We supply builders of sawing centres, who fit a robot beside the saw and sell the cell as one machine. They need a six-axis robot arm that takes round steel blanks from the saw and stacks them in crates. It stands on a pedestal, and the crates stand all round it on the floor, well below its foot. It comes with a gripper for the blanks. Some customers will fit heavier tools of their own.

The cell runs two shifts in coolant mist and chips. A separate cabinet supplies 400 V motor power, 24 V, an RS-422 link for the axis positions, and air at 6 bar. With the drives off, a fitter must be able to free any single axis at the arm. A forklift sets the robot in place. This is a middle-priced product: cost matters, but a stopped saw costs the user more.

| Target | Value |
|---|---|
| Yearly volume | 400 |
| Payload at tool flange, gripper included | 200 kg |
| Reach, swing axis to wrist centre | 3.0 m |
| Wrist centre below the foot | at least 1.5 m |
| Swing | full circle |
| Speed, first three axes / wrist axes | at least 80 / 100 °/s |
| Repeatability at the flange | ±0.5 mm |
| Blanks for the supplied gripper | 90 to 110 mm across, to 10 kg |
| Position kept without power | 1 year |
| Mass with gripper | at most 2,500 kg |
| Base, plan | at most 1,300 × 800 mm |
| Sealing | IP67 |
| Tool flange | ISO 9409-1, 160 mm circle |
| Pedestal | eight M24 on an 800 mm circle, in pairs 15° apart at the corners; two 45 mm guide sleeves |

## Design

**1. Reaching below the foot sets the shoulder**

The lower arm must hang down past the pedestal. I put the shoulder 600 mm ahead of the swing axis and 630 mm up, and let the arm lean to 160°. At foot level its near edge then stands at 600 + 630·tan 20° − 197/cos 20° = 620 mm, clear of the base's front at 391 mm. A 300 mm offset would make a more compact frame, but puts that edge at 320 mm, inside the base.

The lower arm is 1,280 mm long. The wrist centre lies √(1,142² + 200²) = 1,159 mm from the elbow.

- Reach: 600 + 1,280 + 1,159 = 3,039 mm.
- Depth: 1,280·cos 20° + 1,159 − 630 = 1,732 mm below the foot, in front and at the sides. Behind, the base reaches 745 mm back and blocks the arm sooner.

**2. Springs carry part of the arm**

At full stretch the payload alone loads the shoulder with 200 × 9.81 × 2.64 m = 5.2 kNm, and the links add more. A counterweight giving 6.7 kNm from 0.6 m behind the shoulder would weigh 6,700/(9.81 × 0.6) = 1,140 kg, which breaks the mass limit. A drive without help would need a much larger reducer.

Two nested compression springs, 74 N/mm together, pull a rod pinned 185 mm from the shoulder axis. With the arm upright the pull passes through the axis and has no lever. With the arm level, 37 kN × 0.181 m = 6.7 kNm. I estimate that this leaves the drive 8.9 kNm at worst, with the gripper and 200 kg more at the flange.

At the end of travel the pull is 49 kN, about 0.22 m to one side of the shoulder reducer's bearings. That tilts them by 10.7 kNm, so I choose a reducer whose bearings take 18 kNm and 55 kN.

**3. Six drives**

Every axis has a servo motor with brake and resolver, and a cycloidal reducer. On axes 1 to 5, spur gears stand ahead of the reducer, so that it divides their play. I take 82 % efficiency, and count no more than the reducer's rating.

| Axis | Motor Nm × gearing × 0.82 | Counted | Speed | Motor speed / limit |
|---|---|---|---|---|
| 1 swing | 30 × 5.00 × 37 → 4,550 Nm | 4,500 | 100 °/s | 3,080 / 4,500 rpm |
| 2 shoulder | 38 × 1.82 × 159 → 9,030 | 9,000 | 90 | 4,350 / 4,500 |
| 3 elbow | 30 × 2.76 × 81 → 5,510 | 4,900 | 90 | 3,360 / 4,500 |
| 4 roll | 20 × 3.70 × 37 → 2,240 | 1,300 | 150 | 3,420 / 3,600 |
| 5 bend | 20 × 4.17 × 41 → 2,800 | 1,260 | 120 | 3,420 / 3,600 |
| 6 turn | 7 × 121 → 695 | 650 | 190 | 3,830 / 4,000 |

- **Swing:** I estimate 6,000 kg·m² at full stretch. The 12,000 Nm peak gives 2 rad/s², or 0.9 s to full speed.
- **Elbow:** the payload needs 200 × 9.81 × 1.36 = 2,670 Nm. That leaves 2,230 Nm for forearm and wrist, whose own moment has still to be worked out.
- **Wrist:** before its own weight, axis 5 holds 200 kg at 1,260/1,962 = 0.64 m, which is 440 mm ahead of the flange. Axis 6 holds it 330 mm off centre.

**4. A full circle with cables through the middle**

Reducer 1 is hollow, and a tube of 104 mm bore leads the cables up through it. They twist ±180° over about 410 mm, so the wires lie unbound in an open braid. An outside loop would sweep through the crates' space.

A fixed stop pin would cost the circle about 6° each way, since the 30 mm lug and the 40 mm pin meet early. My pin swings 11° on an axle. At the lug's height that moves it 209·tan 11° = 41 mm, and 35 mm is needed. Axes 2 and 3 run onto polyurethane dampers 2° past their range.

**5. Wrist motors out in the forearm**

Motors 5 and 6 could sit behind the elbow and drive through concentric shafts. That needs two shafts about a metre long, with their bearings and bevel gears. In the forearm and tilt housing the two motors cost the elbow only 20 × 9.81 × 0.58 + 7.5 × 9.81 × 1.12 = 196 Nm, or 4 % of its rating. One bevel box turns drive 5 across.

The payload tilts the forearm by 200 × 9.81 × 1.67 = 3.3 kNm about reducer 4's bearings. A 160 × 220 × 28 ball bearing at the housing's nose, about 490 mm ahead, shares that load. The wrist's cable lies one and a half turns round axis 5 like a clock spring, and opens and closes as the wrist bends.

**6. Hollow iron links**

The twelve main castings are ductile iron. It is stiffer than aluminium, and casting gives the closed, curved sections that a weldment would need many plates for. Walls are about 20 mm in the base and 18 mm in the lower arm. The frame's plate runs into the shoulder cheek with a 70 mm radius, because the neck there bears most. I estimate 235 MPa in it at peak torque. Common ductile iron, grade 400-15, yields at 250 MPa, only 6 % above that, so the frame is cast in grade 500-14, which yields near 390 MPa; its fatigue life has to be worked out.

**7. Boards, brakes and tool**

A gasketed box in the frame holds the measurement board, the brake board and a 17 Ah battery. At an estimated 1.2 mA the battery lasts 17/0.0012 = 14,000 h. Six buttons under a silicone skin each release one brake. They free any single axis with the drives off, on the cabinet's 24 V and with its key switch on; the arm must be propped first, or it can fall.

The gripper closes from 116 to 84 mm between its fingers. At a friction of 0.15, its two 800 N jaws hold 2 × 800 × 0.15 = 240 N, against 98 N for a 10 kg blank. Air reaches the tool through an outside hose pack and a rotary feed-through, so axis 6 doesn't wind it up.

**Making 400 a year**

- **Castings:** sand cast, since the volume is too low for permanent moulds. Base, frame, lower arm, arm housing and wrist housing use core packages, with 1° draft on walls and 1.5° in pockets. Machined faces carry 3 mm of stock. The gear cover, the wrist covers and both caps are cast in aluminium A356.
- **Gears:** fourteen pieces in 16MnCr5, turned, hobbed and case-hardened, with seats or shanks ground last.
- **Pins, piston, adapter and turning disc:** turned steel. The piston rod is sawn from hard-chromed shafting.
- **Sheet covers and calibration post:** laser-cut steel; the post is also bent.
- **Button guard:** sintered nylon, which needs no mould.
- **Fingers:** milled from 7075 plate.
- **Bought:** motors, reducers, bearings, springs, seals, bevel box, connectors, valves, tool changer and gripper.

**Assembly and service**

1. Fit the cable tube, stop pin and reducer 1 to the base, then the frame.
2. Fit reducer 2, its lid, and motors 1 and 2, then the lower arm.
3. Close the balancer in a press. Pin it with the arm upright and the piston held on jack screws.
4. Build the arm housing with the forearm tube inside, and hang it on the lower arm.
5. Build the wrist with its own harness, draw that through the forearm, and plug it in behind the elbow.
6. Lay the arm's harness while the base's rear is open, then close the covers, fill with oil and add the tool.

Pilots or round dowels centre the main joints and diamond pins clock them, so units go back in the same place. Four plugged holes in the balancer's can admit the jack screws again for removal. Fork pockets are to bolt to two M20 holes in each side of the frame. They aren't in the model yet; they must be drawn, and their screws worked out for the robot's weight.

**Check against the brief**

| Target | Verdict |
|---|---|
| Payload 200 kg | To be tested: shoulder estimated at 8.9 of 9.0 kNm |
| Reach | Met: 3,039 mm |
| Depth below the foot | Met in front and at the sides: 1,732 mm; missed behind the base |
| Full circle | Met: ±180° |
| Speeds | Met by gearing: slowest 90 and 120 °/s |
| Repeatability | To be tested: the swing gears' play as cut is 0.5/(106 × 37) × 3,240 = 0.41 mm at the flange, and the reducers add theirs |
| Blanks | Size met, 84 to 116 mm; 10 kg grip to be tested |
| Position kept 1 year | To be tested: about 19 months estimated |
| Mass | To be weighed: 2,266 kg estimated |
| Base plan | Met: about 1,150 × 720 mm with connectors |
| IP67 | To be tested |
| Flange, pedestal | Met: eleven M12 on a 160 mm circle; eight 30 mm holes for M24 on 800 mm, in pairs 15° apart, and two 45 mm sleeve bores |
| Volume | Processes suit 400 a year |
| Middle price | Not costed: parts and work have still to be priced |
| Two shifts | Not shown: the life of reducers, springs and twisting cables has to be worked out |
| Cabinet | 400 V, 24 V, RS-422 and air have their connectors; the valves also need a CAN line and the brake buttons a key switch, which the buyer must be asked for |

I accept these trade-offs, apart from what stays open in them:

- The shoulder has about 1 % spare when holding, by estimate. Before release its load must be worked out from weighed links, and the springs or drive made stronger if it exceeds 9.0 kNm. Each 100 mm that the load's centre lies ahead of the flange adds 196 Nm, so long tools must be lighter.
- Behind the base the lower arm can't hang to 160°, so deep crates belong in front and at the sides for now. The base's rear, with its connectors, must become shorter and lower until the arm can lean to 140° there, which gives 1,280·cos 40° + 1,159 − 630 = 1,510 mm; how far, and where the connectors then go, has to be worked out.
- Resolvers sit on the motors, so the controller can't see play or wind-up in the gears.
- Axes 4 to 6 have no hard stops. The controller alone protects the wrist harness from being overtwisted, and nothing does while a brake is freed by hand. Axes 4 and 5 still need stops, just past ±300° and ±120°.
- The outside hose pack is exposed to knocks, but can be changed without opening the arm. It winds round the forearm as axis 4 turns, so how far that axis may turn with it fitted is to be tested. A torn hose would let a plain gripper drop its blank, so this one has a pilot-operated check valve in its body, at the cylinder's closing port. Its jaws therefore stay under pressure with the air off, and must be opened before anyone works on them. The tool changer is a type that a spring keeps locked without air, which has still to be proved.

The model that follows still has the long base. This holds up its release, as do the missing fork pockets, the sums for the shoulder's load and the frame's fatigue life, and proof that the tool changer stays locked: the base because crates behind it are out of reach, the others because a load, the arm or the whole robot could fall.

design.py (build123d, millimetres) builds the pieces and their assembly, and ends with product, the parts list, where each made piece names the folder of its shop programs. Its other words: bodies: what moves as one, the first standing still; joins: how the copies of a body hold; joints: a tree, each at 0 in the pose drawn; stops: copies that meet at the end of a range; loops: pins that close a linkage; couples: gears, screws, belts and cables; followers: pushed along until they touch; springs: their two ends; order: each copy with the way it comes from, and how far; show: about six seconds of the product at work; stands: false if it is held, hung or bolted down; mounted: what a wall, door or bench holds; pushed: stays until it is moved on; yearly: how many are made in a year; spec: the ratings, loads, sizes and flows of such a product; drives: what moves each axis; tools: tool points with their payload; harnesses: wires and cables with their ends, holds and runs, cut to length. Part 1 of 5:

FILE: design.py
"""Six-axis shelf robot, 200 kg at 3.0 m, with spring balancer, hose pack and a gripper for sawn blanks.

Each link has its own frame: x forward, y to the robot's left, z up, with the lower arm upright and the forearm level.
"""
import functools
import math
from typing import NamedTuple

from build123d import *


# ---- Axes
SHOULDER_X, SHOULDER_Z, LOWER_ARM, ELBOW_RISE, FOREARM, FLANGE_X = 600, 630, 1280, 200, 1142, 200
POSE = {1: 60, 2: 34, 3: 31, 4: -24, 5: 47, 6: 0}
RANGE = {1: (-180, 180), 2: (-40, 160), 3: (-180, 70), 4: (-300, 300), 5: (-120, 120), 6: (-360, 360)}

# ---- Shop sizes
STOCK, DRAFT, WALL_DRAFT, POCKET_DRAFT = 3, 2, 1, 1.5  # on castings: of split patterns, and in the boxes of core packages
PRESS, SHRINK, PILOT, RUNNING, LOOSE = 0.04, 0.06, 0.04, 0.08, 0.3  # on the shaft's diameter; PILOT on the spigots that set a gear's centre distance
BACKLASH = 0.05
PITCH = {4: 0.7, 6: 1, 8: 1.25, 10: 1.5, 12: 1.75, 16: 2, 20: 2.5, 30: 3.5}
CLEARANCE = {4: 4.5, 6: 6.6, 8: 9, 10: 11, 12: 13.5, 16: 17.5, 20: 22}
HEAD = {4: 7, 6: 10, 8: 13, 10: 16, 12: 18, 16: 24, 20: 30}
HEX_KEY = {4: 3, 6: 5, 8: 6, 10: 8, 12: 10, 16: 14, 20: 17}
FIXTURE_D = 8.5  # holes by which a casting is held on the machine
EDGE_BREAK, THREAD_LEAD = 0.5, 1  # chamfers at the mouths of plain and tapped holes that stay open
RUN_OUT_R = 10  # a milled face that lies open runs out into this cast round, and leaves no square edge
JACK_R, THROAT_HOLE_R, NECK_HOLE_X = 120, 45, -430


# ---- Bought units
class Motor(NamedTuple):
    side: float
    length: float
    bolt_r: float
    screw: int
    flange: float
    shaft_d: float
    shaft_out: float
    bore: float
    stator_d: float
    rotor_d: float
    stack: float


class Reducer(NamedTuple):
    r: float
    length: float
    case_from: float
    inner_r: float
    carrier_r: float
    crank_r: float
    input_r: float
    input_to: float
    flange_r: float = 0
    flange: tuple = (0, 0)
    hollow_r: float = 0
    post_r: float = 0  # circle of the screws that pass through the carrier's three posts
    post_screws: tuple = ()  # their angles from the middle of a post


# Shut and uncooled, each gives its axis' rated torque with no more than 16 kPa at the air gap
LARGE, MEDIUM, SMALL = Motor(170, 255, 100, 12, 17, 35, 22, 22, 158, 106, 115), Motor(130, 290, 72.5, 8, 12, 28, 22, 16, 112, 65, 125), Motor(100, 180, 57.5, 6, 10, 22, 12, 14, 92, 62, 70)
LONG = LARGE._replace(length=290, stack=150)  # the large motor with a longer stack
WINDING_HEAD, AIR_GAP, RESOLVER_L = 10, 0.6, 17
SPIGOT_D, SPIGOT_H, SOCKET_BACK, SOCKET_OUT, SOCKET_PITCH, HEADER_PITCH = 80, 4, 25, 12, 48, 22
RATING_PLATE, RATING_PLATE_Z, MOTOR_FLUTE = (52, 70, 0.8), 105, (3, 1.2)  # blank; on the end of the large motors, on the side of the medium one
RV1 = Reducer(238, 154, 30, 215, 188, 137, 80, 162, 272, (0, 25), 63)
RV2 = Reducer(183, 185, 18, 168, 144, 79, 15, 219, 211, (155, 185))
RV3 = Reducer(142, 137, 14, 130, 112, 62, 15, 208, 166, (70, 95))
RV4 = Reducer(104, 76, 5, 97, 84, 65, 46, 102, 124, (30, 52), 32, 65, (-20, 0, 20))
RV5 = Reducer(93, 80, 5, 84, 70, 39, 9, 86, 111, (36, 58), 0, 54, (-13, 13))
RV6 = Reducer(80, 74, 4, 72, 60, 33, 7, 112, 95, (25, 45))
RV1_LUGS, RV1_LUG_R, RV1_LUG_W, RV1_LUG_FROM, RV1_RIM, RV1_SCREW_R = 24, 280, 36, 62, 12, 257
RV2_SCREW_R, RV4_PILOT_R, RV5_PILOT_R, RV5_HUB_R = 197, 79, 64, 28
SMALL_BEARING, PINION_BEARING, TILT_BEARING, FRONT_BEARING = (25, 47, 15), (25, 47, 12), (100, 125, 13), (160, 220, 28)
SWING_SEAL, TUBE_SEAL, REAR_SEAL, TILT_SEAL, ROD_SEAL = (120, 150, 12), (200, 230, 15), (60, 90, 10), (100, 120, 10), (50, 60, 7)
PINION_SEAL, SEAL_WASHER = (25, 42, 7), (8.7, 14, 1)  # they keep the oil of axis 5 in, round the tilt pinion and along its screw
CARRIER_SEAL, BORED_CARRIERS = (32, 7), (2, 3)  # these axes' carriers are bored through for the anvil that backs the input shaft, and then capped
EAR_BEARING, EAR_RING = (40, 90, 38), (40, 50, 25)  # its inner ring lies between the shoulder of the ear pin and the distance ring
IDLER_SHIM = (25, 32, 2)  # between an idler's cones, matched to the pair so that it runs without play
BUSH, BUSH_FLANGE = (50, 60, 40), (75, 5)
DAMPER, DAMPER_PLATE, DAMPER_HOLES, BLOCK_T, STOP_GAP = (62, 42, 40), 6, [(-17, 0), (17, 0)], 56, 2  # squeezed between cast blocks, 2 degrees past the range
CLAMP_L, CLAMP_WALL = 30, 8
CLAMP_BORE = {"Trunk clamp": 26, "Arm clamp": 28, "Forearm clamp": 17, "Wrist clamp": 12}
CLIP_W, CLIP_EYE, CLIP_H = 12, 14, 9  # P-clip of the wrist clamps' bore

BRAKE_AMPS = {1: 0.9, 2: 0.9, 3: 0.9, 4: 0.6, 5: 0.6, 6: 0.5}  # at 24 V
BRAKE_SUPPLY, BRAKE_WATCH = ["LIFT", "GND", "+24V"], ["PERMIT", "PRESSED", "RAIL_ON"]
SIGNALS = {axis: [wave + pole for wave in (f"EXC{(axis + 2) // 3}", f"SIN{axis}", f"COS{axis}") for pole in "PN"] + [f"PTC{axis}", f"PTC{axis + 1}", "SCREEN"] for axis in POSE}  # each motor's four twisted pairs and their screen
SIGNAL_PLUGS = {"J2": (18, 1, 2), "J3": (20, 3, 4), "J4": (22, 5, 6)}  # poles and axes; no two are alike
BUS = ["+24V", "GND", "RX+", "RX-", "TX+", "TX-", "SCREEN"]

# ---- Gears: teeth. Each train ends in a cycloidal reducer, which divides its play and multiplies its torque.
MODULE, SPLINE = 2.5, (22, 1)
PINION, IDLER, CENTRE_GEAR, SHOULDER_GEAR, ELBOW_GEAR, ROLL_PINION, TILT_PINION, TILT_GEAR = 17, 35, 85, 31, 47, 23, 32, 89
PINION_WIDTH, IDLER_W, IDLER_PIN_IN = {"motor_pinion": 30, "elbow_pinion": 44}, 32, 23
RATIO, BEVEL_RATIO = {1: 37, 2: 159, 3: 81, 4: 37, 5: 41, 6: 121}, 1.5  # of the bought reducers
IDLER1_R = MODULE * (CENTRE_GEAR + IDLER) / 2
MOTOR1_R, MOTOR4_R = (IDLER1_R + MODULE * (IDLER + teeth) / 2 for teeth in (PINION, ROLL_PINION))
MOTOR2_R, MOTOR3_R = MODULE * (SHOULDER_GEAR + PINION) / 2, MODULE * (ELBOW_GEAR + PINION) / 2
IDLER5_X = -MODULE * (TILT_GEAR + IDLER) / 2
BEVEL_X = IDLER5_X - MODULE * (IDLER + TILT_PINION) / 2
MOTOR1_ANGLE, MOTOR3_ANGLE, MOTOR4_ANGLE = 97.5, -128, 17

# ---- Base
BASE_FRONT, BASE_REAR, BASE_HALF, BASE_TOP, DECK, FOOT_H, BASE_WALL, SKIRT_Z = 391, -745, 360, 262, 132, 102, 22, 6
BASE_SIDE = [(BASE_FRONT - 3, -20), (BASE_FRONT, 106, 20), (238, 106, 20), (210, DECK, 20), (-350, DECK, 30), (-430, 250, 40), (BASE_REAR - 4, 278, 14), (-672, -20)]
BASE_ROOM = [(BASE_FRONT - BASE_WALL, -30), (BASE_FRONT - BASE_WALL - 3, 84, 15), (225, 84), (200, DECK - BASE_WALL), (-362, DECK - BASE_WALL, 40), (-442, 229, 20), (-635, 246, 12), (-642, -30)]
BASE_PLAN = [(BASE_FRONT + 10, -240), (BASE_FRONT + 10, 240), (271, BASE_HALF + 10), (BASE_REAR - 10, BASE_HALF + 10), (BASE_REAR - 10, -BASE_HALF - 10), (271, -BASE_HALF - 10)]
BASE_ROOM_PLAN = [(371, -240), (371, 240), (271, BASE_HALF - 20), (-700, BASE_HALF - 20), (-700, 20 - BASE_HALF), (271, 20 - BASE_HALF)]
BASE_DRUM = [(57, 236), (223, 236, 20), (229, 20), (248, 20), (251, DECK - 12), (278, DECK - 12), (278, DECK + 8, 6), (252, DECK + 14, 12), (252, 205, 10), (275, 214, 5), (275, BASE_TOP + STOCK, RUN_OUT_R), (57, BASE_TOP + STOCK)]
FOOT_R, FOOT_SPREAD, FOOT_HOLE, FOOT_SEAT = 400, 7.5, 30, 52  # eight M24 on an 800 circle
BASE_FIXTURE = [(335, 106, 130), (-560, 260, 290)]  # rows of three holes: x, top, pitch
TURNING_HOLE = (150, 0, 60)  # for the trunnions on which the bare base is turned over in the shop; the robot is lifted by its frame
REAR_WALL_X, REAR_WALL_Z, BASE_COVER, SOCKET_PLATE, SOCKET_PLATE_Y, SHEET = -660, 136, (660, 212), (330, 160), -120, 4
EARTH_LUG = (-585, 60, 185)  # it hangs from the roof and faces the rear opening
STOP_R, STOP_ANGLE, STOP_PIVOT, STOP_BOSS_TOP, STOP_D, STOP_TOP, STOP_SWING = 322, 110, 175, 310, 40, 408, 11
STOP_POCKET_R = 23  # the pocket's round ends cradle the pin, so that in a crash the pin bends and its boss stays whole
POST_R, POST_W, POST_H, POST_FOOT, POST_LIP, POST_T, POST_BEND, POST_ACCESS_D = 342, 56, 240, 56, 56, 8, 12, 14

# ---- Frame
FRAME_Z = BASE_TOP + RV1.length
PLATE_Z, PLATE_TOP, PLATE_HALF, MOTOR1_Z, CHAMBER_Z = FRAME_Z + 5, 470, 345, 475, 452
NECK_GUSSET = [(335, 25, 70), (446, 65, 10), (446, 121, 10)]  # the plate runs out into the cheek, and leaves no notch where the neck bears most
FRAME_PLAN = [(335, -240, 40), *NECK_GUSSET, (150, PLATE_HALF, 80), (-190, PLATE_HALF, 100), (-372, 150, 100), (-372, -200, 80), (-320, -PLATE_HALF, 40), (200, -PLATE_HALF, 60)]
CHEEK_R, CHEEK_Y, LID_Y, LID_R, LID_BORE, LID_H, LID_SCREW_R = 256, (55, 220), 225, 238, 424, 30, 224
NEAR_WALL_Y, FAR_WALL_Y = (80, 110), (-330, -300)
TRUNNION_X, BALANCER_Y, TRUNNION_Z, LOBE_R = -265, -110, 745, 90
CHEEK_SIDE = [(SHOULDER_X, SHOULDER_Z, CHEEK_R), (270, 1100, -300), (214, 770, 30), (214, 458, 30), (335, 328, -100)]
NEAR_WALL = [(TRUNNION_X, TRUNNION_Z, LOBE_R), (-520, 545, -215), (-300, 455, 15), (200, 455, 15), (200, 780, 15), (-40, 1195, -400)]
FAR_WALL = [(TRUNNION_X, TRUNNION_Z, LOBE_R), (-520, 545, -215), (-300, 455, 15), (165, 455, 15), (130, 850, -305)]
CHEEK_POCKETS, CHEEK_POCKET_Y, CHEEK_POCKET_L = [(378, 470, 33), (374, 768, 27)], 0, 195
BOX_X, BOX_Y, BOX_Z, BOX, BOX_FLOOR_Y, BOX_COVER = 272, 223, 625, (126, 264), 85, (160, 300)
BOX_PAD = [(x * (BOX_COVER[0] / 2 - 11), z * (BOX_COVER[1] / 2 - 11), 12) for x, z in ((1, 1), (-1, 1), (-1, -1), (1, -1))]
GROMMET_D, GROMMET_L, GROMMET_PLATE, GROMMET_SCREW_R, INLET_Z = 70, 16, 3, 27, 536  # split seals in drilled bores, swollen by four screws between two plates
GUARD_FOOT, SKIN_T = (30, 146, 14), 0.5  # the skin shuts the buttons' holes
GASKET_T, GASKET_SQUEEZE = 2, 0.4
BATTERY = (72, 64, 38)  # two D cells (IEC R20, 33 x 61.5) lie side by side in it
WALL_PADS, WALL_PAD_PITCH = [(-150, 560), (-150, 700)], 50  # for equipment
WALL_BOSSES, BOSS_R, PAD_H = [(98, 735), (154, 670)], 18, 6  # for cable brackets
FORK_HOLES, FORK_HOLE_Z = (77, -109), 445  # M20 for a fork lift pocket on each side
HUB_Y, DAMPER2_R, DAMPER2_Y, LUG2_ANGLE, LUG2_HALF = 10, 220, 31, 65, 8

# ---- Balancer: s runs along it from the trunnions toward the shoulder
EAR_R, EAR_OUTER, EAR_NECK, EAR_LIP, ROD_D, ROD_L, ROD_LEAD = 185, 60, 115, (80, 6), 50, 1040, (1.2, 3)
EAR_FACES = (EAR_BEARING[2] / 2, EAR_BEARING[2] / 2 + EAR_LIP[1])  # flush with the bearing on the left, with a lip behind it on the right
ROD_SIDE = [(0, 0), (ROD_D / 2 - ROD_LEAD[0], 0), (ROD_D / 2, ROD_LEAD[1]), (ROD_D / 2, ROD_L - ROD_LEAD[1]), (ROD_D / 2 - ROD_LEAD[0], ROD_L), (0, ROD_L)]
BAND_S, BAND_R, CAN_R, CAN_END, NOSE_S, SPRING_SEAT, GLAND_S, BOSS_Y, EYE_S = -132, 198, 178, -500, 455, 423, 505, 180, 205
TRUNNION_R, TRUNNION_OUT, EAR_PIN_Y = 35, 232, -229
STUD, ROD_FLATS = (30, 2, 80), (46, 20, 55)  # diameter, pitch, length; across, and from and to behind the ear
GUIDE_R, GUIDE_SEAT_R, GUIDE_END, GUIDE_FLANGE, GLAND_R = 75, 76, -70, (108, 12), 48
GUIDE_OUTSIDE = [(GUIDE_R - 6, GUIDE_END), (GUIDE_R, GUIDE_END + 22), (GUIDE_R, SPRING_SEAT - 4), (GUIDE_SEAT_R - RUNNING / 2, SPRING_SEAT), (GUIDE_SEAT_R - RUNNING / 2, NOSE_S), (GUIDE_FLANGE[0], NOSE_S),
                 (GUIDE_FLANGE[0], NOSE_S + GUIDE_FLANGE[1], -2), (GLAND_R, NOSE_S + GUIDE_FLANGE[1], -3), (GLAND_R, GLAND_S, -4)]
GUIDE_INSIDE = [(BUSH[1] / 2 - STOCK, NOSE_S - 2, 4), (GUIDE_R - 9, NOSE_S - 10, 12), (GUIDE_R - 9, GUIDE_END + 60, 12), (BUSH[1] / 2 - STOCK, GUIDE_END + BUSH[2], 3)]
BALANCER_FRONT = [(148, BAND_S - STOCK), (BAND_R, BAND_S - STOCK), (BAND_R, -108, 5), (170, -105, 6), (150, NOSE_S, 36), (GUIDE_FLANGE[0] + 3, NOSE_S), (GUIDE_FLANGE[0], NOSE_S + STOCK), (GUIDE_SEAT_R - STOCK, NOSE_S + STOCK),
                  (GUIDE_SEAT_R - STOCK, SPRING_SEAT), (139, SPRING_SEAT, 2), (154, -100)]
BALANCER_CAN = [(0, CAN_END - 37), (90, CAN_END - 37, 120), (172, CAN_END - 8, 20), (186, CAN_END, 8), (186, CAN_END + 32, 5), (CAN_R, CAN_END + 40, 5), (CAN_R, -161, 2), (BAND_R, -158, 5), (BAND_R, BAND_S + STOCK), (154, BAND_S + STOCK), (154, BAND_S + 8), (142, BAND_S + 8), (142, -150), (165, -175, 20), (165, CAN_END + 7, 15), (88, CAN_END - 21, 100), (0, CAN_END - 21)]
# 74 N/mm together: 22 kN with the arm upright, 37 kN (6.7 kN m) with it level, 49 kN at the range's end, which tilts the shoulder's bearings by 10.7 kN m. The outer one cannot buckle; the inner one runs on the guide.
SPRINGS = {"Outer spring": (272, 30, 12.25, 1207, 0), "Inner spring": (204, 23, 16.25, 1175, 10)}  # outside, wire, active coils, free length, step of the piston
EAR_SIDE = [(0, 0, EAR_OUTER), (EAR_NECK - 8, -22, 6), (EAR_NECK - 8, 22, 6)]
PISTON_T, PISTON_WEB, ROD_SEAT = 24, 28, 16  # behind the springs, under the screw, and from the springs to the rod

# ---- Lower arm: rows of height, rear, front, right, left and corner radius
ARM_ROWS = [(20, -120, 228, -222, -4, 36), (200, -78, 244, -228, -6, 36), (380, -54, 228, -255, -36, 36), (560, -82, 202, -310, -125, 36), (740, -124, 178, -355, -200, 36), (920, -160, 170, -368, -232, 36), (1100, -178, 176, -364, -236, 36), (LOWER_ARM, -178, 178, -354, -236, 36)]
ARM_WALL, HUB_R, HUB_BACK, HUB_WEB_Y, ELBOW_R, ELBOW_Y, ELBOW_BACK, ELBOW_WEB_Y = 18, 248, -235, -25, 186, -222, -370, -257
ARM_WINDOW, ARM_INLET = (10, 975, 120, 210), (85, 440, 82, 192)  # x, z, width, height
ARM_PAD = (-192, -300, 1085)  # for equipment
ARM_STRIP, ARM_STRIP_HOLES, ARM_BOSS = (12, -208, 825), 156, (28, -9, 320)  # raised on its left side: x, y, z
HUB_CHEEK, BEHIND_STRIP = (BALANCER_Y + 36, HUB_Y - 5), 156.5  # the hub's left cheek, from and to; from the strip to the arm's right side
ROD_WAY, ROD_WAY_HALF = [(-300, 260), (-88, 230), (-108, 125, 20), (-60, 60), (-60, 5), (270, -128), (270, -280), (-300, -280)], 34  # swept by the balancer's rod
HUB_CLAMP_Z, ARM_CLAMP_Z, DAMPER3_R, DAMPER3_ANGLE, DAMPER3_Y = 250, 930, 240, -35, -158

# ---- Arm housing and forearm tube
CASE_FLOOR, NOSE_X, BARREL_R, DRUM_R, MOTOR3_Y = -313, 195, 130, 168, 25
TUBE_END, MOTOR4_X, CASE_BACK, CASE_FRONT, RIM = CASE_FLOOR + RV4.flange[0], CASE_FLOOR - 29, CASE_FLOOR - 87, CASE_FLOOR + 20, 19
GEAR_CASE = [(0, 0, 155), (262, -38, 40), (262, 38, 40), (131, 68, 125)]
GEAR_COVER = [(u, -v, r) for u, v, r in GEAR_CASE[:1] + GEAR_CASE[:0:-1]]
GEAR_COVER_H, CAP_R, CAP_H, CAP_GLAND, CAP_GLAND_R = 48, 78, 92, (36, 34, 14), 4
COUPLER, COUPLER_GLAND = (74, 44, 48), 18  # each half of the connector behind the elbow
TUBE_R, TUBE_CAST_R, TUBE_INNER_R, TUBE_BORE_R, WRIST_JOINT, WRIST_FLANGE_R, WRIST_PILOT_R = 100, 83, 88, 45, 640, 122, 95
ELBOW_CLAMP_ANGLE, VALVE_X, VALVE_Z = -168, -95, ELBOW_RISE + BARREL_R + 12
VALVE_PADS = [VALVE_X + side * 125 for side in (-1, 1)]  # for equipment

# ---- Wrist: x from the wrist centre
WRIST_BACK, CARTRIDGE_X, FORK, BEARING_Y, LEFT_Y, RIGHT_Y = WRIST_JOINT - FOREARM, -400, 103, 115, 145, -180
WRIST_ROWS = [(-485, -114, 114, 114, 110), (-400, -126, 121, 122, 100), (-315, -136, 127, 129, 88), (-230, -138, 130, 128, 80), (-145, -138, 130, 112, 70), (-60, -138, 130, 88, 50)]  # x, right, left, half height, corner
RIGHT_CHEEK, LEFT_CHEEK = [(0, 0, 154), (-310, 0, 82)], [(0, 0, 98), (-400, 0, 84)]
THROAT = [(200, -170), (200, 170), (-240, 170), (-158, 60, 40), (-158, -60, 40), (-240, -170)]
LEFT_COVER_H, RIGHT_COVER_H, COVER_WALL, COVER_RINGS = 34, 28, 6, (60, 30)
TILT_HALF, TILT_FRONT, TILT_BACK, DISC_X, MOTOR_CAP_R, MOTOR_CAP_H, MOTOR_CAP_ROOM, TILT_BOSS_R = 100, 72, -76, 165, 77, 44, 108, (60, 70)
PINION_Y, PINION_IN, SPLINE_L, SPLINE_RELIEF = -174, 148, 30, (9.5, 14)
CARTRIDGE_D, CARTRIDGE_SCREW_R, ADAPTER_PILOT_D = 186, 81, 148
TOOL_R, TOOL_BOLT_R, TOOL_RECESS = 100, 80, (100, 8)  # ISO 9409-1-160-11-M12

# ---- Tool
CHANGER_R, CHANGER_H, GRIPPER, JAW, JAW_Y, JAW_STROKE = 95, 34, (100, 180, 56), (40, 44, 10), 58, 16
SWIVEL_R, SWIVEL_PORT, SWIVEL_ANGLE, STAY_R, STAY_Z = 108, 132, 60, 106, TILT_FRONT + 9 - FLANGE_X  # rotary feed-through
STAY_PITCH, TONGUE = 24, (12, 20)  # the stay's two screws; width and length of the swivel's tongue, which its fork holds
SWIVEL_RACE = (CHANGER_R - 2, 8, 16)  # the groove in the changer that keeps the swivel on it: radius, from, to
FITTING_H, FITTING_L = 12, 16  # push-in elbow: height of its hose, and length to its mouth
GRIPPER_LINES = {"grip": ((62, -52), (70, 16)), "release": ((75, -24), (66, 42)), "sensor": ((-68, -40), (60, 20))}  # port in the changer plate (x, y), and in the gripper's side (y, z)
FINGER_SIDE, FINGER_T = [(-39, 6, 6), (39, 6, 6), (8, 158, 8), (-8, 158, 8)], 24
HOSE_D, HOSE_POST_X, HOSE_POST_Z, HOSE_POST_H = 35, -478, 128, 90
HOSE_POST_HOLE = (23, 17.5)  # drilled and tapped; it ends short of the motor's room

# ---- Turned pieces: (radius, height, corner), the corner rounded if positive and chamfered if negative
PIN_R, CUP_R, CABLE_TUBE_R = (BUSH[0] - RUNNING / 2) / 2, (SMALL_BEARING[1] - PRESS) / 2, REAR_SEAL[0] / 2
JOURNAL_R, TILT_JOURNAL_R, FRONT_JOURNAL_R = ((size[0] + PRESS / 2) / 2 for size in (SMALL_BEARING, TILT_BEARING, FRONT_BEARING))
PINION_JOURNAL_R, EAR_JOURNAL_R = ((size[0] + PRESS / 4) / 2 for size in (PINION_BEARING, EAR_BEARING))  # k5
EAR_SHOULDER = EAR_PIN_Y - BALANCER_Y + EAR_BEARING[2] / 2
CABLE_TUBE_SEAT_R, TRUNNION_FIT_R, TRUNNION_SHOULDER = CABLE_TUBE_R + 1, TRUNNION_R - RUNNING / 4, BOSS_Y + BUSH_FLANGE[1] + LOOSE - TRUNNION_OUT


def tip(teeth, module=MODULE, shift=0.0):
    return module * (teeth / 2 + 1 + shift)


TURNED = {
    "stop_pin": [(0, -22), (STOP_D / 2, -22, -5), (STOP_D / 2, STOP_TOP - STOP_PIVOT, -3), (0, STOP_TOP - STOP_PIVOT)],
    "swing_cable_tube": [(52, -26, -3), (60 + PRESS, -26, -1), (60 + PRESS, 0), (62, 0), (62, 6), (60, 6), (60, 208, -1.5), (52, 208, -4)],
    "forearm_cable_tube": [(22, -4, -3), (34, -4, -0.5), (34, 0), (CABLE_TUBE_SEAT_R + PRESS, 0), (CABLE_TUBE_SEAT_R + PRESS, 24, -0.5), (CABLE_TUBE_R, 24), (CABLE_TUBE_R, 146, -1.5), (22, 146, -3)],
    "idler_pin": [(0, -4), (16, -4, -1), (16, 0), (JOURNAL_R, 0), (JOURNAL_R, IDLER_W + IDLER_PIN_IN, -1), (0, IDLER_W + IDLER_PIN_IN)],
    "trunnion_pin": [(0, -86), (PIN_R, -86, -2), (PIN_R, TRUNNION_SHOULDER), (TRUNNION_FIT_R, TRUNNION_SHOULDER, -1), (TRUNNION_FIT_R, 0), (58, 0), (58, 12, -2), (0, 12)],
    "ear_pin": [(0, -209), (EAR_JOURNAL_R, -209, -2), (EAR_JOURNAL_R, EAR_SHOULDER), (PIN_R, EAR_SHOULDER, -0.5), (PIN_R, 0), (43, 0), (43, 8, -1), (0, 8)],
    "piston": [(11, ROD_SEAT - PISTON_WEB), (17, ROD_SEAT - PISTON_WEB), (17, -PISTON_T), (70, -PISTON_T), (110, -14), (136, -14, -1), (136, 0, -1), (105, 0), (105, SPRINGS["Inner spring"][4], -1), (78, SPRINGS["Inner spring"][4]),
               (78, 24, -3), (45, 24), (45, ROD_SEAT + 18, -1), (ROD_D / 2 + RUNNING, ROD_SEAT + 18, -1), (ROD_D / 2 + RUNNING, ROD_SEAT), (11, ROD_SEAT)],
    **{name: [(0, -30), ((LARGE.bore + PRESS) / 2, -30, -1), ((LARGE.bore + PRESS) / 2, 0), (tip(PINION), 0), (tip(PINION), width), (0, width)] for name, width in PINION_WIDTH.items()},
    "roll_pinion": [(0, -30), ((MEDIUM.bore + PRESS) / 2, -30, -1), ((MEDIUM.bore + PRESS) / 2, 0), (14, 0), (14, 15), (tip(ROLL_PINION), 15), (tip(ROLL_PINION), 37), (0, 37)],
    "drive_spline": [(0, -30), ((MEDIUM.bore + PRESS) / 2, -30, -1), ((MEDIUM.bore + PRESS) / 2, 0), (tip(*SPLINE), 0), (tip(*SPLINE), SPLINE_L), (9.5, SPLINE_L), (9.5, SPLINE_L + 4, -2), (0, SPLINE_L + 4)],
    "idler": [(CUP_R, 0, -0.5), (tip(IDLER), 0), (tip(IDLER), IDLER_W), (CUP_R, IDLER_W, -0.5), (CUP_R, 17), (21, 17), (21, 15), (CUP_R, 15)],
    "centre_gear": [(RV1.input_r, -4, -0.5), (tip(CENTRE_GEAR), -4), (tip(CENTRE_GEAR), 24), (RV1.hollow_r, 24), (RV1.hollow_r, 0), (RV1.input_r, 0)],
    "shoulder_gear": [(RV2.input_r, 0, -1), (tip(SHOULDER_GEAR), 0), (tip(SHOULDER_GEAR), 25), (RV2.input_r, 25, -1)],
    "elbow_gear": [(RV3.input_r, 0, -1), (tip(ELBOW_GEAR), 0), (tip(ELBOW_GEAR), 25), (RV3.input_r, 25, -1)],
    "tube_gear": [(RV4.input_r, -4, -0.5), (tip(CENTRE_GEAR), -4), (tip(CENTRE_GEAR), 16), (RV4.hollow_r, 16), (RV4.hollow_r, 0), (RV4.input_r, 0)],
    "tilt_pinion": [(0, -PINION_IN), (tip(*SPLINE), -PINION_IN), (tip(*SPLINE), -25), (PINION_JOURNAL_R, -23), (PINION_JOURNAL_R, 0), (15, 0), (15, 4), (tip(TILT_PINION), 4), (tip(TILT_PINION), 21), (18, 21), (18, 12), (0, 12)],
    "tilt_gear": [(RV5_HUB_R, -3, -0.5), (tip(TILT_GEAR), -3), (tip(TILT_GEAR), 12), (11, 12), (11, 0), (RV5_HUB_R, 0)],
    "tilt_trunnion": [(28, 0, -1), (TILT_JOURNAL_R, 0, -1), (TILT_JOURNAL_R, 31), (54, 31), (54, 37, -1), (28, 37, -3)],
    "reducer_adapter": [(SPIGOT_D / 2, -3, -0.5), ((ADAPTER_PILOT_D - RUNNING) / 2, -3, -0.5), ((ADAPTER_PILOT_D - RUNNING) / 2, 0), (RV6.flange_r, 0, -1), (RV6.flange_r, 48, -1), (RV6.r, 48, -0.5), (RV6.r, 17), (SPIGOT_D / 2, 17)],
    "turning_disc": [(0, 0), (RV6.carrier_r, 0), (RV6.carrier_r, -3, -0.5), (TOOL_R, -3, -1), (TOOL_R, FLANGE_X - DISC_X, -1), (TOOL_RECESS[0] / 2, FLANGE_X - DISC_X, -1), (TOOL_RECESS[0] / 2, FLANGE_X - DISC_X - TOOL_RECESS[1]), (0, FLANGE_X - DISC_X - TOOL_RECESS[1])],
}
TEETH = {  # teeth, module, from, to
    **{name: [(PINION, MODULE, 0, width)] for name, width in PINION_WIDTH.items()}, "roll_pinion": [(ROLL_PINION, MODULE, 15, 37)], "idler": [(IDLER, MODULE, 0, IDLER_W)],
    "centre_gear": [(CENTRE_GEAR, MODULE, -4, 24)], "shoulder_gear": [(SHOULDER_GEAR, MODULE, 0, 25)], "elbow_gear": [(ELBOW_GEAR, MODULE, 0, 25)], "tube_gear": [(CENTRE_GEAR, MODULE, -4, 16)],
    "tilt_pinion": [(TILT_PINION, MODULE, 4, 21), (*SPLINE, -PINION_IN, SPLINE_L - PINION_IN)], "tilt_gear": [(TILT_GEAR, MODULE, -3, 12)], "drive_spline": [(*SPLINE, 0, SPLINE_L)],
}
RELIEFS = {"tilt_pinion": (SPLINE_RELIEF[0], SPLINE_L - PINION_IN, SPLINE_L + SPLINE_RELIEF[1] - PINION_IN)}  # for the hob to run out: radius, from, to
FRONT_BEARING_X = NOSE_X - TUBE_SEAL[2] - 2 - FRONT_BEARING[2]
TUBE_INSIDE = [(TUBE_INNER_R, 235, 30), (64, 172, 30), (60, TUBE_END + 85, 30), (TUBE_BORE_R, TUBE_END + 45, 20)]
TUBE_JOURNALS = [(RV4_PILOT_R - RUNNING / 2, TUBE_END, -1), (RV4_PILOT_R - RUNNING / 2, TUBE_END + 20), (RV4_PILOT_R + 0.5, TUBE_END + 22), (RV4_PILOT_R + 0.5, FRONT_BEARING_X - 6), (FRONT_JOURNAL_R, FRONT_BEARING_X - 4),
                 (FRONT_JOURNAL_R, FRONT_BEARING_X + FRONT_BEARING[2]), (88, FRONT_BEARING_X + FRONT_BEARING[2]), (88, NOSE_X - 16), (TUBE_R, NOSE_X - 16, -1.5), (TUBE_R, NOSE_X + 8)]
TUBE_SPIGOT = [(WRIST_PILOT_R - RUNNING / 2, WRIST_JOINT), (WRIST_PILOT_R - RUNNING / 2, WRIST_JOINT + 6, -1)]

X, Y, Z = Vector(1, 0, 0), Vector(0, 1, 0), Vector(0, 0, 1)


# ---- Places
def facing(at, up, x=None):
    """A frame at a point with its z along up."""
    return Location(Plane(at, x_dir=x or (Y if abs(Vector(up).X) > 0.9 else X), z_dir=up))


def polar(r, angle):
    return r * math.cos(math.radians(angle)), r * math.sin(math.radians(angle))


def ring(r, count, first=0.0):
    return [polar(r, first + 360 * k / count) for k in range(count)]


def grid(xs, ys):
    return [(x, y) for x in xs for y in ys]


def about_y(r, angle, y):
    """The point r from a crosswise axis, angle up from forward."""
    x, z = polar(r, angle)
    return Vector(x, y, z)


def abutment(r, angle, y, side):
    """A frame at such a point whose z looks along its circle, up for side 1 and down for -1."""
    return facing(about_y(r, angle, y), about_y(1, angle + 90 * side, 0), about_y(1, angle, 0))


def point(place, *at):
    return (place * Pos(*at)).position


def way(place, direction=Z):
    return point(place, *direction) - place.position


def meshed(place, teeth, mate, mate_teeth):
    """The gear's place, turned until its teeth stand in the gaps of its mate."""
    there, here = (mate.inverse() * place).position, (place.inverse() * mate).position
    pitches = math.atan2(there.Y, there.X) * mate_teeth / math.tau * round(way(place).dot(way(mate))) + 0.5
    return place * Rot(0, 0, (math.degrees(math.atan2(here.Y, here.X)) + pitches * 360 / teeth) % (360 / teeth))


FLIP = Rot(180, 0, 0)
FRAME = Rot(0, 0, 180)
BASE = FRAME * Rot(0, 0, -POSE[1])
SHOULDER = FRAME * Pos(SHOULDER_X, 0, SHOULDER_Z)
ARM = SHOULDER * Rot(0, POSE[2], 0)
ELBOW = ARM * Pos(0, 0, LOWER_ARM)
HOUSING = ELBOW * Rot(0, POSE[3], 0)
BARREL = HOUSING * Pos(0, 0, ELBOW_RISE)
GEARS = BARREL * Rot(MOTOR4_ANGLE, 0, 0)
TUBE = BARREL * Rot(POSE[4], 0, 0) * facing((0, 0, 0), X)
WRIST = BARREL * Rot(POSE[4], 0, 0) * Pos(FOREARM, 0, 0)
TILT = WRIST * Rot(0, POSE[5], 0)
DISC = TILT * facing((DISC_X, 0, 0), X, -Z) * Rot(0, 0, POSE[6])
TOOL = DISC * Pos(0, 0, FLANGE_X - DISC_X)

AT_BASE_COVER = BASE * facing((REAR_WALL_X, 0, REAR_WALL_Z), -X)
AT_SOCKET_PLATE = AT_BASE_COVER * Pos(SOCKET_PLATE_Y, 0, SHEET)
AT_POWER = AT_SOCKET_PLATE * Pos(85, 0, SHEET)
AT_USER = AT_SOCKET_PLATE * Pos(0, 0, SHEET)
AT_BUS, AT_AIR = AT_SOCKET_PLATE * Pos(-85, -28, SHEET), AT_SOCKET_PLATE * Pos(-85, 28, SHEET)
AT_EARTH = BASE * facing(EARTH_LUG, -X)
STOP = Rot(0, 0, STOP_ANGLE) * Pos(STOP_R, 0, STOP_PIVOT)
AT_POST = BASE * Rot(0, 0, 90) * Pos(POST_R, 0, DECK)
AT_CARRIER = {1: BASE * Pos(0, 0, BASE_TOP), 2: ARM * facing((0, HUB_Y, 0), Y), 3: ELBOW * facing((0, ELBOW_Y, 0), Y),
              4: TUBE * Pos(0, 0, TUBE_END) * FLIP, 5: TILT * facing((0, 3 - TILT_HALF, 0), -Y), 6: DISC * FLIP}
AT_CASE = {1: FRAME * Pos(0, 0, BASE_TOP), 2: SHOULDER * facing((0, HUB_Y, 0), Y), 3: HOUSING * facing((0, ELBOW_Y, 0), Y),
           4: GEARS * facing((TUBE_END, 0, 0), -X), 5: WRIST * facing((0, 3 - TILT_HALF, 0), -Y), 6: TILT * facing((DISC_X, 0, 0), -X)}
AT_LID = SHOULDER * facing((0, LID_Y, 0), Y)
AT_BOX_COVER = FRAME * facing((BOX_X, BOX_Y + GASKET_T - GASKET_SQUEEZE, BOX_Z), Y, -X)
AT_BRAKE_BOARD = AT_BOX_COVER * Pos(0, -40, -11.6)
AT_GUARD = AT_BOX_COVER * Pos(0, -50, SHEET)
AT_SMB = FRAME * facing((BOX_X, BOX_FLOOR_Y + 10, BOX_Z + 68), Y, -X)
AT_BATTERY = FRAME * facing((BOX_X, BOX_FLOOR_Y, BOX_Z - 22), Y, -X)
AT_CARTRIDGE = WRIST * facing((CARTRIDGE_X, 0, 0), -X)
AT_MOTOR = {
    1: FRAME * Pos(*polar(MOTOR1_R, MOTOR1_ANGLE), MOTOR1_Z),
    2: SHOULDER * facing((-MOTOR2_R, LID_Y + LID_H, 0), Y, -Z),
    3: HOUSING * facing(about_y(MOTOR3_R, MOTOR3_ANGLE, MOTOR3_Y), Y, about_y(1, MOTOR3_ANGLE + 90, 0)),
    4: GEARS * facing((MOTOR4_X, MOTOR4_R, 0), X),
    5: AT_CARTRIDGE * Pos(0, 0, 16),
    6: TILT * facing((TILT_FRONT - 3, 0, 0), -X),
}
AT_CENTRE_GEAR, AT_TUBE_GEAR, AT_TILT_GEAR = (AT_CASE[axis] * Pos(0, 0, v.input_to) for axis, v in ((1, RV1), (4, RV4), (5, RV5)))
AT_SHOULDER_GEAR, AT_ELBOW_GEAR = AT_CASE[2] * Pos(0, 0, RV2.input_to - 25), AT_CASE[3] * Pos(0, 0, RV3.input_to - 25)
AT_TRUNNION = TILT * facing((0, TILT_HALF - 3, 0), Y)
AT_CLIP = AT_TRUNNION * Rot(0, 0, 90) * Pos(44, 0, TURNED["tilt_trunnion"][-1][1])
AT_IDLER = {
    1: meshed(FRAME * Pos(*polar(IDLER1_R, MOTOR1_ANGLE), FRAME_Z + 2), IDLER, AT_CENTRE_GEAR, CENTRE_GEAR),
    4: meshed(GEARS * facing((CASE_BACK - 11, IDLER1_R, 0), X), IDLER, AT_TUBE_GEAR, CENTRE_GEAR),
    5: meshed(WRIST * facing((IDLER5_X, RIGHT_Y - 13, 0), Y), IDLER, AT_TILT_GEAR, TILT_GEAR),
}
AT_TILT_PINION = meshed(WRIST * facing((BEVEL_X, PINION_Y, 0), -Y), TILT_PINION, AT_IDLER[5], IDLER)
AT_DRIVE_SPLINE = AT_MOTOR[5] * Pos(0, 0, -MEDIUM.shaft_out) * FLIP
AT_PINION = {axis: meshed(AT_MOTOR[axis] * Pos(0, 0, -LARGE.shaft_out) * FLIP, ROLL_PINION if axis == 4 else PINION, *mate) for axis, mate in
             {1: (AT_IDLER[1], IDLER), 2: (AT_SHOULDER_GEAR, SHOULDER_GEAR), 3: (AT_ELBOW_GEAR, ELBOW_GEAR), 4: (AT_IDLER[4], IDLER)}.items()}
AT_SMALL_BEARINGS = [place * Pos(0, 0, z) for place in AT_IDLER.values() for z in (0, SMALL_BEARING[2] + IDLER_SHIM[2])]
AT_FRONT_BEARING, AT_TILT_BEARING, AT_PINION_BEARING = TUBE * Pos(0, 0, FRONT_BEARING_X), WRIST * facing((0, BEARING_Y, 0), Y), AT_TILT_PINION * Pos(0, 0, -PINION_BEARING[2])
AT_PINION_SEAL, AT_SEAL_WASHER = AT_PINION_BEARING * Pos(0, 0, -2 - PINION_SEAL[2]), AT_TILT_PINION * Pos(0, 0, TURNED["tilt_pinion"][-1][1])
AT_GEAR_COVER = GEARS * facing((CASE_BACK, 0, 0), -X)
AT_CABLE_CAP = AT_GEAR_COVER * Pos(0, 0, GEAR_COVER_H)
AT_CAP_GLAND = AT_CABLE_CAP * facing((0, CAP_R - 4, CAP_GLAND[1] / 2), Y)
AT_COUPLER_FOOT = GEARS * facing((CASE_FRONT - 26, 0, -GEAR_CASE[0][2] - 3), -Z)
AT_COUPLER = AT_COUPLER_FOOT * facing((-COUPLER[2] / 2, 0, COUPLER[1] / 2 + 6), X)
AT_LEFT_COVER, AT_RIGHT_COVER = WRIST * facing((0, LEFT_Y, 0), Y), WRIST * facing((0, RIGHT_Y, 0), -Y)
AT_MOTOR_CAP = TILT * facing((TILT_BACK, 0, 0), -X)
AT_ADAPTER = TILT * facing((TILT_FRONT, 0, 0), X)
AT_STAY = TILT * facing((FLANGE_X, 0, 0), X, Z)
AT_SWIVEL = AT_STAY * Rot(0, 0, SWIVEL_ANGLE)
AT_GRIPPER = TOOL * Pos(0, 0, 2 * CHANGER_H)
AT_JAWS = [AT_GRIPPER * Rot(0, 0, turn) * Pos(0, JAW_Y, GRIPPER[2]) for turn in (0, 180)]
GRIPPER_PORTS = {line: (AT_GRIPPER * facing((*plate, 0), Z, Y), AT_GRIPPER * facing(side * GRIPPER[0] / 2 + Vector(0, *own), side, -Y))
                 for line, (plate, own) in GRIPPER_LINES.items() for side in [X if plate[0] > 0 else -X]}
AT_AIR_ELBOWS = [*GRIPPER_PORTS["grip"], *GRIPPER_PORTS["release"]]
AT_HOSE_HOLDER, HOSE_RING = WRIST * Pos(HOSE_POST_X, 0, HOSE_POST_Z), Rot(0, 0, -50) * facing((0, 0, HOSE_POST_H), X)
AT_VALVES = HOUSING * Pos(VALVE_X, 0, VALVE_Z)

# The ear lies on the line from shoulder to trunnions when the lower arm is upright, so the springs have no lever there.
EAR = about_y(EAR_R, math.degrees(math.atan2(TRUNNION_Z - SHOULDER_Z, TRUNNION_X - SHOULDER_X)), BALANCER_Y)
PIVOT, EAR_NOW = point(FRAME, TRUNNION_X, BALANCER_Y, TRUNNION_Z), point(ARM, *EAR)
BALANCER = facing(PIVOT, (EAR_NOW - PIVOT).normalized(), way(FRAME, Y))
EAR_S = (EAR_NOW - PIVOT).length
PISTON_S = EAR_S - EAR_NECK - ROD_L - ROD_SEAT
AT_EAR = BALANCER * facing((0, 0, EAR_S), X, -Z)
AT_BOSSES = [BALANCER * facing(side * BOSS_Y, side) for side in (X, -X)]
AT_TRUNNION_PINS = [FRAME * facing(Vector(TRUNNION_X, BALANCER_Y, TRUNNION_Z) + side * TRUNNION_OUT, side) for side in (Y, -Y)]
AT_EAR_PIN = ARM * facing((EAR.X, EAR_PIN_Y, EAR.Z), -Y)
AT_EAR_RING, AT_NIPPLE = AT_EAR_PIN * Pos(0, 0, EAR_SHOULDER - EAR_BEARING[2] - EAR_RING[2]), AT_EAR * facing((0, EAR_OUTER, 0), Y)
AT_BUSHES = [BALANCER * Pos(0, 0, GUIDE_END), BALANCER * Pos(0, 0, GLAND_S - ROD_SEAL[2] - BUSH[2])]

OVERRUN = {axis: [(1, RANGE[axis][0] - STOP_GAP), (-1, RANGE[axis][1] + STOP_GAP)] for axis in (2, 3)}
AT_DAMPERS = [*(SHOULDER * abutment(DAMPER2_R, LUG2_ANGLE + side * LUG2_HALF - end, DAMPER2_Y, -side) * Pos(0, 0, -DAMPER[2]) for side, end in OVERRUN[2]),
              *(ELBOW * abutment(DAMPER3_R, DAMPER3_ANGLE, DAMPER3_Y, -side) * Pos(0, 0, BLOCK_T / 2) for side, _ in OVERRUN[3])]
ELBOW_LUGS = [Rot(0, -end, 0) * ELBOW.inverse() * place * Pos(0, 0, DAMPER[2]) * FLIP for place, (_, end) in zip(AT_DAMPERS[2:], OVERRUN[3])]  # the arm housing's stop faces
DRAIN = AT_CARRIER[1] * Rot(0, 0, -82.5) * facing((RV1.flange_r - 1, 0, RV1.flange[1] / 2), X)  # the lowest point of axis 1's oil
OIL_PLUGS = {  # to fill, vent and drain each oil room, by the piece that they are screwed into
    "carrier 1": [DRAIN],
    "frame": [FRAME * Pos(*p, PLATE_TOP - 2) for p in ((-95, -20), (85, 45))],
    "shoulder_lid": [AT_LID * Pos(*polar(170, angle), 20) for angle in (-50, 90)],
    "arm_housing": [HOUSING * facing(about_y(r, angle, MOTOR3_Y - 7), Y) for r, angle in ((95, -5), (116, 160))],
    "gear_cover": [AT_GEAR_COVER * Pos(110, y, GEAR_COVER_H - 2) for y in (-135, 62)],
    "right_wrist_cover": [AT_RIGHT_COVER * Pos(-135, y, RIGHT_COVER_H - 2) for y in (-78, 78)],
}
GREASE_PLUGS = [AT_ADAPTER * Rot(0, 0, angle) * facing((RV6.flange_r, 0, 9), X) for angle in (60, 240)]  # inlet and outlet of axis 6
GROMMETS = {  # of the board box: the bore's outer mouth, and the cables' holes
    "Inlet grommet": (FRAME * facing((BOX_X, CHEEK_Y[0], INLET_Z), -Y), [(0, 0, 23)]),
    "Outlet grommet": (FRAME * Pos(CHEEK_SIDE[2][0] - CHEEK_SIDE[2][2], CHEEK_Y[0], 542) * Rot(0, 0, -WALL_DRAFT) * facing((0, 108, 0), -X), [(0, -14, 12), (0, 14, 13)]),
}
HOLE_PLUGS = {  # they shut holes that held a casting; through those of the can, four jack screws take the springs' force off the ear
    "base": [BASE * Pos(x, y, z) for x, z, across in BASE_FIXTURE for y in (-across, 0, across)],
    "balancer_can": [BALANCER * Pos(*p, CAN_END - 23) * FLIP for p in ring(JACK_R, 4, 45)],
    "wrist_housing": [*(WRIST * facing((THROAT[3][0] - 1, *p), X) for p in ring(THROAT_HOLE_R, 4, 45)), WRIST * facing((NECK_HOLE_X, -119, 0), -Y)],
}
CLAMPS = {  # size, body, piece, place with x along the bundle
    "base": ("Trunk clamp", "base", "base", BASE * facing((-310, 0, DECK - BASE_WALL), -Z)),
    "hose": ("Wrist clamp", "base", "base", BASE * facing((-322, -59, DECK - BASE_WALL), -Z)),  # the air hose turns freely in it
    "swing": ("Trunk clamp", "frame", "frame", FRAME * Pos(190, 5, PLATE_TOP)),
    "shoulder": ("Arm clamp", "frame", "frame", FRAME * facing((290, -215, PLATE_TOP), Z, -Y)),
    "hub": ("Arm clamp", "lower arm", "lower_arm", ARM * facing((ARM_INLET[0], HUB_BACK - 10, HUB_CLAMP_Z), -Y, Z)),
    "window": ("Arm clamp", "lower arm", "lower_arm", ARM * facing((ARM_WINDOW[0], -335, ARM_CLAMP_Z), Y, Z)),
    "elbow": ("Arm clamp", "arm housing", "arm_housing", HOUSING * facing(about_y(DRUM_R + 4, ELBOW_CLAMP_ANGLE, -50), about_y(1, ELBOW_CLAMP_ANGLE, 0), Y)),
    "cap": ("Forearm clamp", "arm housing", "gear_cover", AT_CABLE_CAP * facing((0, 100, 0), Z, -Y)),
    "nose": ("Wrist clamp", "arm housing", "arm_housing", BARREL * facing((95, 0, BARREL_R + 6), Z, Y)),
    "neck": ("Wrist clamp", "forearm", "wrist_housing", WRIST * facing((-330, 122, 0), Y)),
}


# ---- Screwed joints
class Bolting(NamedTuple):
    """Screws at points on a joint face, whose z points to their heads. grip: from that face to the heads. sunk: depth of the heads' seats."""
    body: str
    through: tuple
    into: str
    face: Location
    points: list
    d: int
    length: int
    grip: float
    sunk: float = 0

def tangents(circles):
    """The straights of a band laid anticlockwise round circles (u, v, r); a negative r is a hollow."""
    lines = []
    for (u0, v0, r0), (u1, v1, r1) in zip(circles, circles[1:] + circles[:1]):
        normal = math.atan2(v1 - v0, u1 - u0) - math.acos((r0 - r1) / math.hypot(u1 - u0, v1 - v0))
        out = Vector(math.cos(normal), math.sin(normal))
        lines.append((Vector(u0, v0) + out * r0, Vector(u1, v1) + out * r1))
    return lines


def band(circles, inset=0.0):
    """The face inside such a band."""
    lines = tangents([(u, v, r - inset) for u, v, r in circles])
    with BuildSketch() as sketch:
        with BuildLine():
            for (a, b), (c, _) in zip(lines, lines[1:] + lines[:1]):
                Line(a, b)
                TangentArc(b, c, tangent=b - a)
        make_face()
    return sketch.sketch


def along_rim(circles, count, first=0.5):
    """Points evenly spaced along the middle of a rim, symmetric about its length."""
    wire = band(circles, RIM / 2).wire()
    start = wire.param_at_point((math.copysign(circles[0][2] - RIM / 2, -circles[1][0]), 0, 0))
    return [tuple(wire.position_at((start + (k + first) / count) % 1))[:2] for k in range(count)]


def motor_screws(axis, motor, body, into, length):
    return Bolting(body, (), into, AT_MOTOR[axis], ring(motor.bolt_r, 4, 45), motor.screw, length, motor.flange)


def post_screws(v):
    return [polar(v.post_r, post + angle) for post in (60, 180, 300) for angle in v.post_screws]


def carrier_back(v):
    return round(0.85 * v.length)


FRAME_SCREWS = [p for p in ring(261, RV1_LUGS, 7.5) if p[1] < 0 or p[1] > 230 and p[0] > 90 or abs(p[1] - 100) > 50 and p[0] < -150]  # none under wall, box or motor
BOARD_HOLES, SMB_SIZE, BRAKE_BOARD_SIZE, BOARD_T = grid((-42, 42), (-48, 48)), (100, 112), (100, 150), 1.6
BUTTONS = [(0, y) for y in range(-45, 46, 18)]
# Screws are grade 12.9 and go in with thread locker. The piston's screw and the ear's stud are drawn to 150 kN against the rod's flats, three times the springs' force.
# The machined joint faces of oil rooms and covers get flange sealant, which is not drawn
BOLTS = {
    "base cover": Bolting("base", ("base_cover",), "base", AT_BASE_COVER, grid((-315, -105, 105, 315), (-94, 94)), 6, 12, SHEET),
    "socket plate": Bolting("base", ("socket_plate",), "base_cover", AT_SOCKET_PLATE, grid((-153, 153), (-68, -23, 23, 68)), 4, 8, SHEET),
    "power socket": Bolting("base", (), "socket_plate", AT_POWER, grid((-17.5, 17.5), (-55, 55)), 4, 10, 5),
    "user socket": Bolting("base", (), "socket_plate", AT_USER, grid((-17.5, 17.5), (-55, 55)), 4, 10, 5),
    "earth": Bolting("base", (), "base", AT_EARTH, [(0, 0)], 6, 10, 1),
    "post": Bolting("base", ("calibration_post",), "base", AT_POST, grid((-43,), (-13, 13)), 8, 20, POST_T),
    "carrier 1": Bolting("base", ("carrier 1",), "base", AT_CARRIER[1], ring(RV1_SCREW_R, RV1_LUGS), 16, 50, RV1.flange[1]),
    "centre gear": Bolting("input 1", ("centre_gear",), "input 1", AT_CENTRE_GEAR, ring(71.5, 8), 6, 25, 16, 8),
    "frame": Bolting("frame", ("frame",), "case 1", FRAME * Pos(0, 0, FRAME_Z), FRAME_SCREWS, 16, 60, 36, 2),
    "motor 1": motor_screws(1, LARGE, "frame", "frame", 35),
    "case 2": Bolting("frame", ("case 2",), "frame", AT_CASE[2] * Pos(0, 0, RV2.flange[0]), ring(RV2_SCREW_R, 24, 7.5), 12, 50, 30),
    "lid": Bolting("frame", ("shoulder_lid",), "frame", AT_LID, ring(LID_SCREW_R, 18), 12, 35, 17, 6),
    "motor 2": motor_screws(2, LONG, "frame", "shoulder_lid", 35),
    "box cover": Bolting("frame", ("box_cover",), "frame", AT_BOX_COVER, grid((-71, 71), (-135, -68, 0, 68, 135)) + grid((0,), (-141, 141)), 6, 12, SHEET),
    "guard": Bolting("frame", ("button_guard", "button_skin"), "box_cover", AT_GUARD, grid((0,), (-66, 66)), 4, 8, 4),
    "cover spacers": Bolting("frame", ("box_cover",), "", AT_BRAKE_BOARD * Pos(0, 0, BOARD_T + 10), BOARD_HOLES, 4, 8, SHEET),
    "brake board": Bolting("frame", (), "", AT_BRAKE_BOARD * Pos(0, 0, BOARD_T) * FLIP, BOARD_HOLES, 4, 6, BOARD_T),
    "measurement board": Bolting("frame", (), "", AT_SMB, BOARD_HOLES, 4, 6, BOARD_T),
    "battery": Bolting("frame", ("battery",), "frame", AT_BATTERY, grid((-44, 44), (0,)), 4, 10, 3),
    **{f"damper {k}": Bolting(body, (), body.replace(" ", "_"), place, DAMPER_HOLES, 6, 16, DAMPER_PLATE) for k, (place, body) in enumerate(zip(AT_DAMPERS, ("frame", "frame", "lower arm", "lower arm")), 1)},
    **{f"trunnion pin {k + 1}": Bolting("frame", ("trunnion_pin",) * (k == 0), "frame", place, ring(47, 4, 45), 10, 30, 12) for k, place in enumerate(AT_TRUNNION_PINS)},
    "ear pin": Bolting("lower arm", ("ear_pin",), "lower_arm", AT_EAR_PIN, ring(35, 4, 45), 8, 25, 8),
    "carrier 2": Bolting("lower arm", ("lower_arm",), "carrier 2", AT_CARRIER[2] * FLIP, ring(102, 20, 9), 16, 60, HUB_Y - HUB_WEB_Y, STOCK),
    "carrier 3": Bolting("lower arm", ("lower_arm",), "carrier 3", AT_CARRIER[3] * FLIP, ring(90, 16), 16, 60, ELBOW_Y - ELBOW_WEB_Y, STOCK),
    "piston": Bolting("rod", (), "piston_rod", BALANCER * Pos(0, 0, PISTON_S + ROD_SEAT) * FLIP, [(0, 0)], 20, 60, PISTON_WEB),
    "can": Bolting("balancer", ("balancer_housing",), "balancer_can", BALANCER * Pos(0, 0, BAND_S), ring(187, 8, 22.5), 10, 40, 22),
    "guide": Bolting("balancer", ("spring_guide",), "balancer_housing", BALANCER * Pos(0, 0, NOSE_S), ring(94, 4, 45), 10, 30, GUIDE_FLANGE[1]),
    "case 3": Bolting("arm housing", ("case 3",), "arm_housing", AT_CASE[3] * Pos(0, 0, RV3.flange[1]) * FLIP, ring(154, 16, 11.25), 12, 45, 25),
    "motor 3": motor_screws(3, LARGE, "arm housing", "arm_housing", 35),
    "motor 4": motor_screws(4, MEDIUM, "arm housing", "arm_housing", 20),
    "gear cover": Bolting("arm housing", ("gear_cover",), "arm_housing", AT_GEAR_COVER, along_rim(GEAR_COVER, 14), 8, 25, 12, 4),
    "cable cap": Bolting("arm housing", ("cable_cap",), "gear_cover", AT_CABLE_CAP, ring(CAP_R + 12, 4, 45), 6, 20, 8, 3),
    "valves": Bolting("arm housing", ("valve_unit",), "arm_housing", AT_VALVES, grid((-125, 125), (-25, 25)), 8, 20, 8),
    "coupler": Bolting("arm housing", ("elbow_socket",), "arm_housing", AT_COUPLER_FOOT, grid((0,), (-46, 46)), 6, 16, 6),
    "case 4": Bolting("arm housing", ("case 4",), "arm_housing", AT_CASE[4] * Pos(0, 0, RV4.flange[0]), ring(115, 12, 15), 10, 40, 22),
    "carrier 4": Bolting("forearm", ("carrier 4",), "forearm_tube", AT_CARRIER[4], post_screws(RV4), 12, 90, carrier_back(RV4)),
    "tube gear": Bolting("input 4", ("tube_gear",), "input 4", AT_TUBE_GEAR, ring(39.5, 8), 6, 20, 9, 7),
    "wrist": Bolting("forearm", ("forearm_tube",), "wrist_housing", WRIST * facing((WRIST_BACK, 0, 0), -X), ring(112, 12, 15), 10, 35, 18),
    "cartridge": Bolting("forearm", ("bevel_housing",), "wrist_housing", AT_CARTRIDGE, ring(CARTRIDGE_SCREW_R, 4, 12) + ring(CARTRIDGE_SCREW_R, 4, -12), 8, 30, 16),
    "motor 5": motor_screws(5, MEDIUM, "forearm", "bevel_housing", 25),
    "left cover": Bolting("forearm", ("left_wrist_cover",), "wrist_housing", AT_LEFT_COVER, along_rim(LEFT_CHEEK, 10), 6, 35, 23, LEFT_COVER_H - 23),
    "right cover": Bolting("forearm", ("right_wrist_cover",), "wrist_housing", AT_RIGHT_COVER, along_rim(RIGHT_CHEEK, 14), 6, 25, 15, RIGHT_COVER_H - 15),
    "case 5": Bolting("forearm", ("case 5",), "wrist_housing", AT_CASE[5] * Pos(0, 0, RV5.flange[0]), ring(102.5, 12, 15), 10, 35, 22),
    "carrier 5": Bolting("tilt", ("carrier 5",), "tilt_housing", AT_CARRIER[5], post_screws(RV5), 12, 90, carrier_back(RV5)),
    "tilt gear": Bolting("input 5", ("tilt_gear",), "input 5", AT_TILT_GEAR, ring(20, 6), 6, 12, 5, 7),
    "tilt pinion": Bolting("tilt pinion", ("tilt_pinion",), "bevel_wheel", AT_TILT_PINION * Pos(0, 0, -PINION_IN), [(0, 0)], 8, 180, PINION_IN + TURNED["tilt_pinion"][-1][1] + SEAL_WASHER[2]),
    "trunnion": Bolting("tilt", ("tilt_trunnion",), "tilt_housing", AT_TRUNNION, ring(40, 6), 8, 40, 28, 9),
    "clip": Bolting("tilt", (), "tilt_trunnion", AT_CLIP, [(0, 0)], 6, 12, 2),
    "case 6": Bolting("tilt", ("case 6", "reducer_adapter"), "tilt_housing", AT_ADAPTER, ring(87.5, 12, 15), 8, 80, 68),
    "motor 6": motor_screws(6, SMALL, "tilt", "reducer_adapter", 20),
    "motor cap": Bolting("tilt", ("motor_cap",), "tilt_housing", AT_MOTOR_CAP, ring(68, 4), 6, 20, 10, MOTOR_CAP_H - 10),
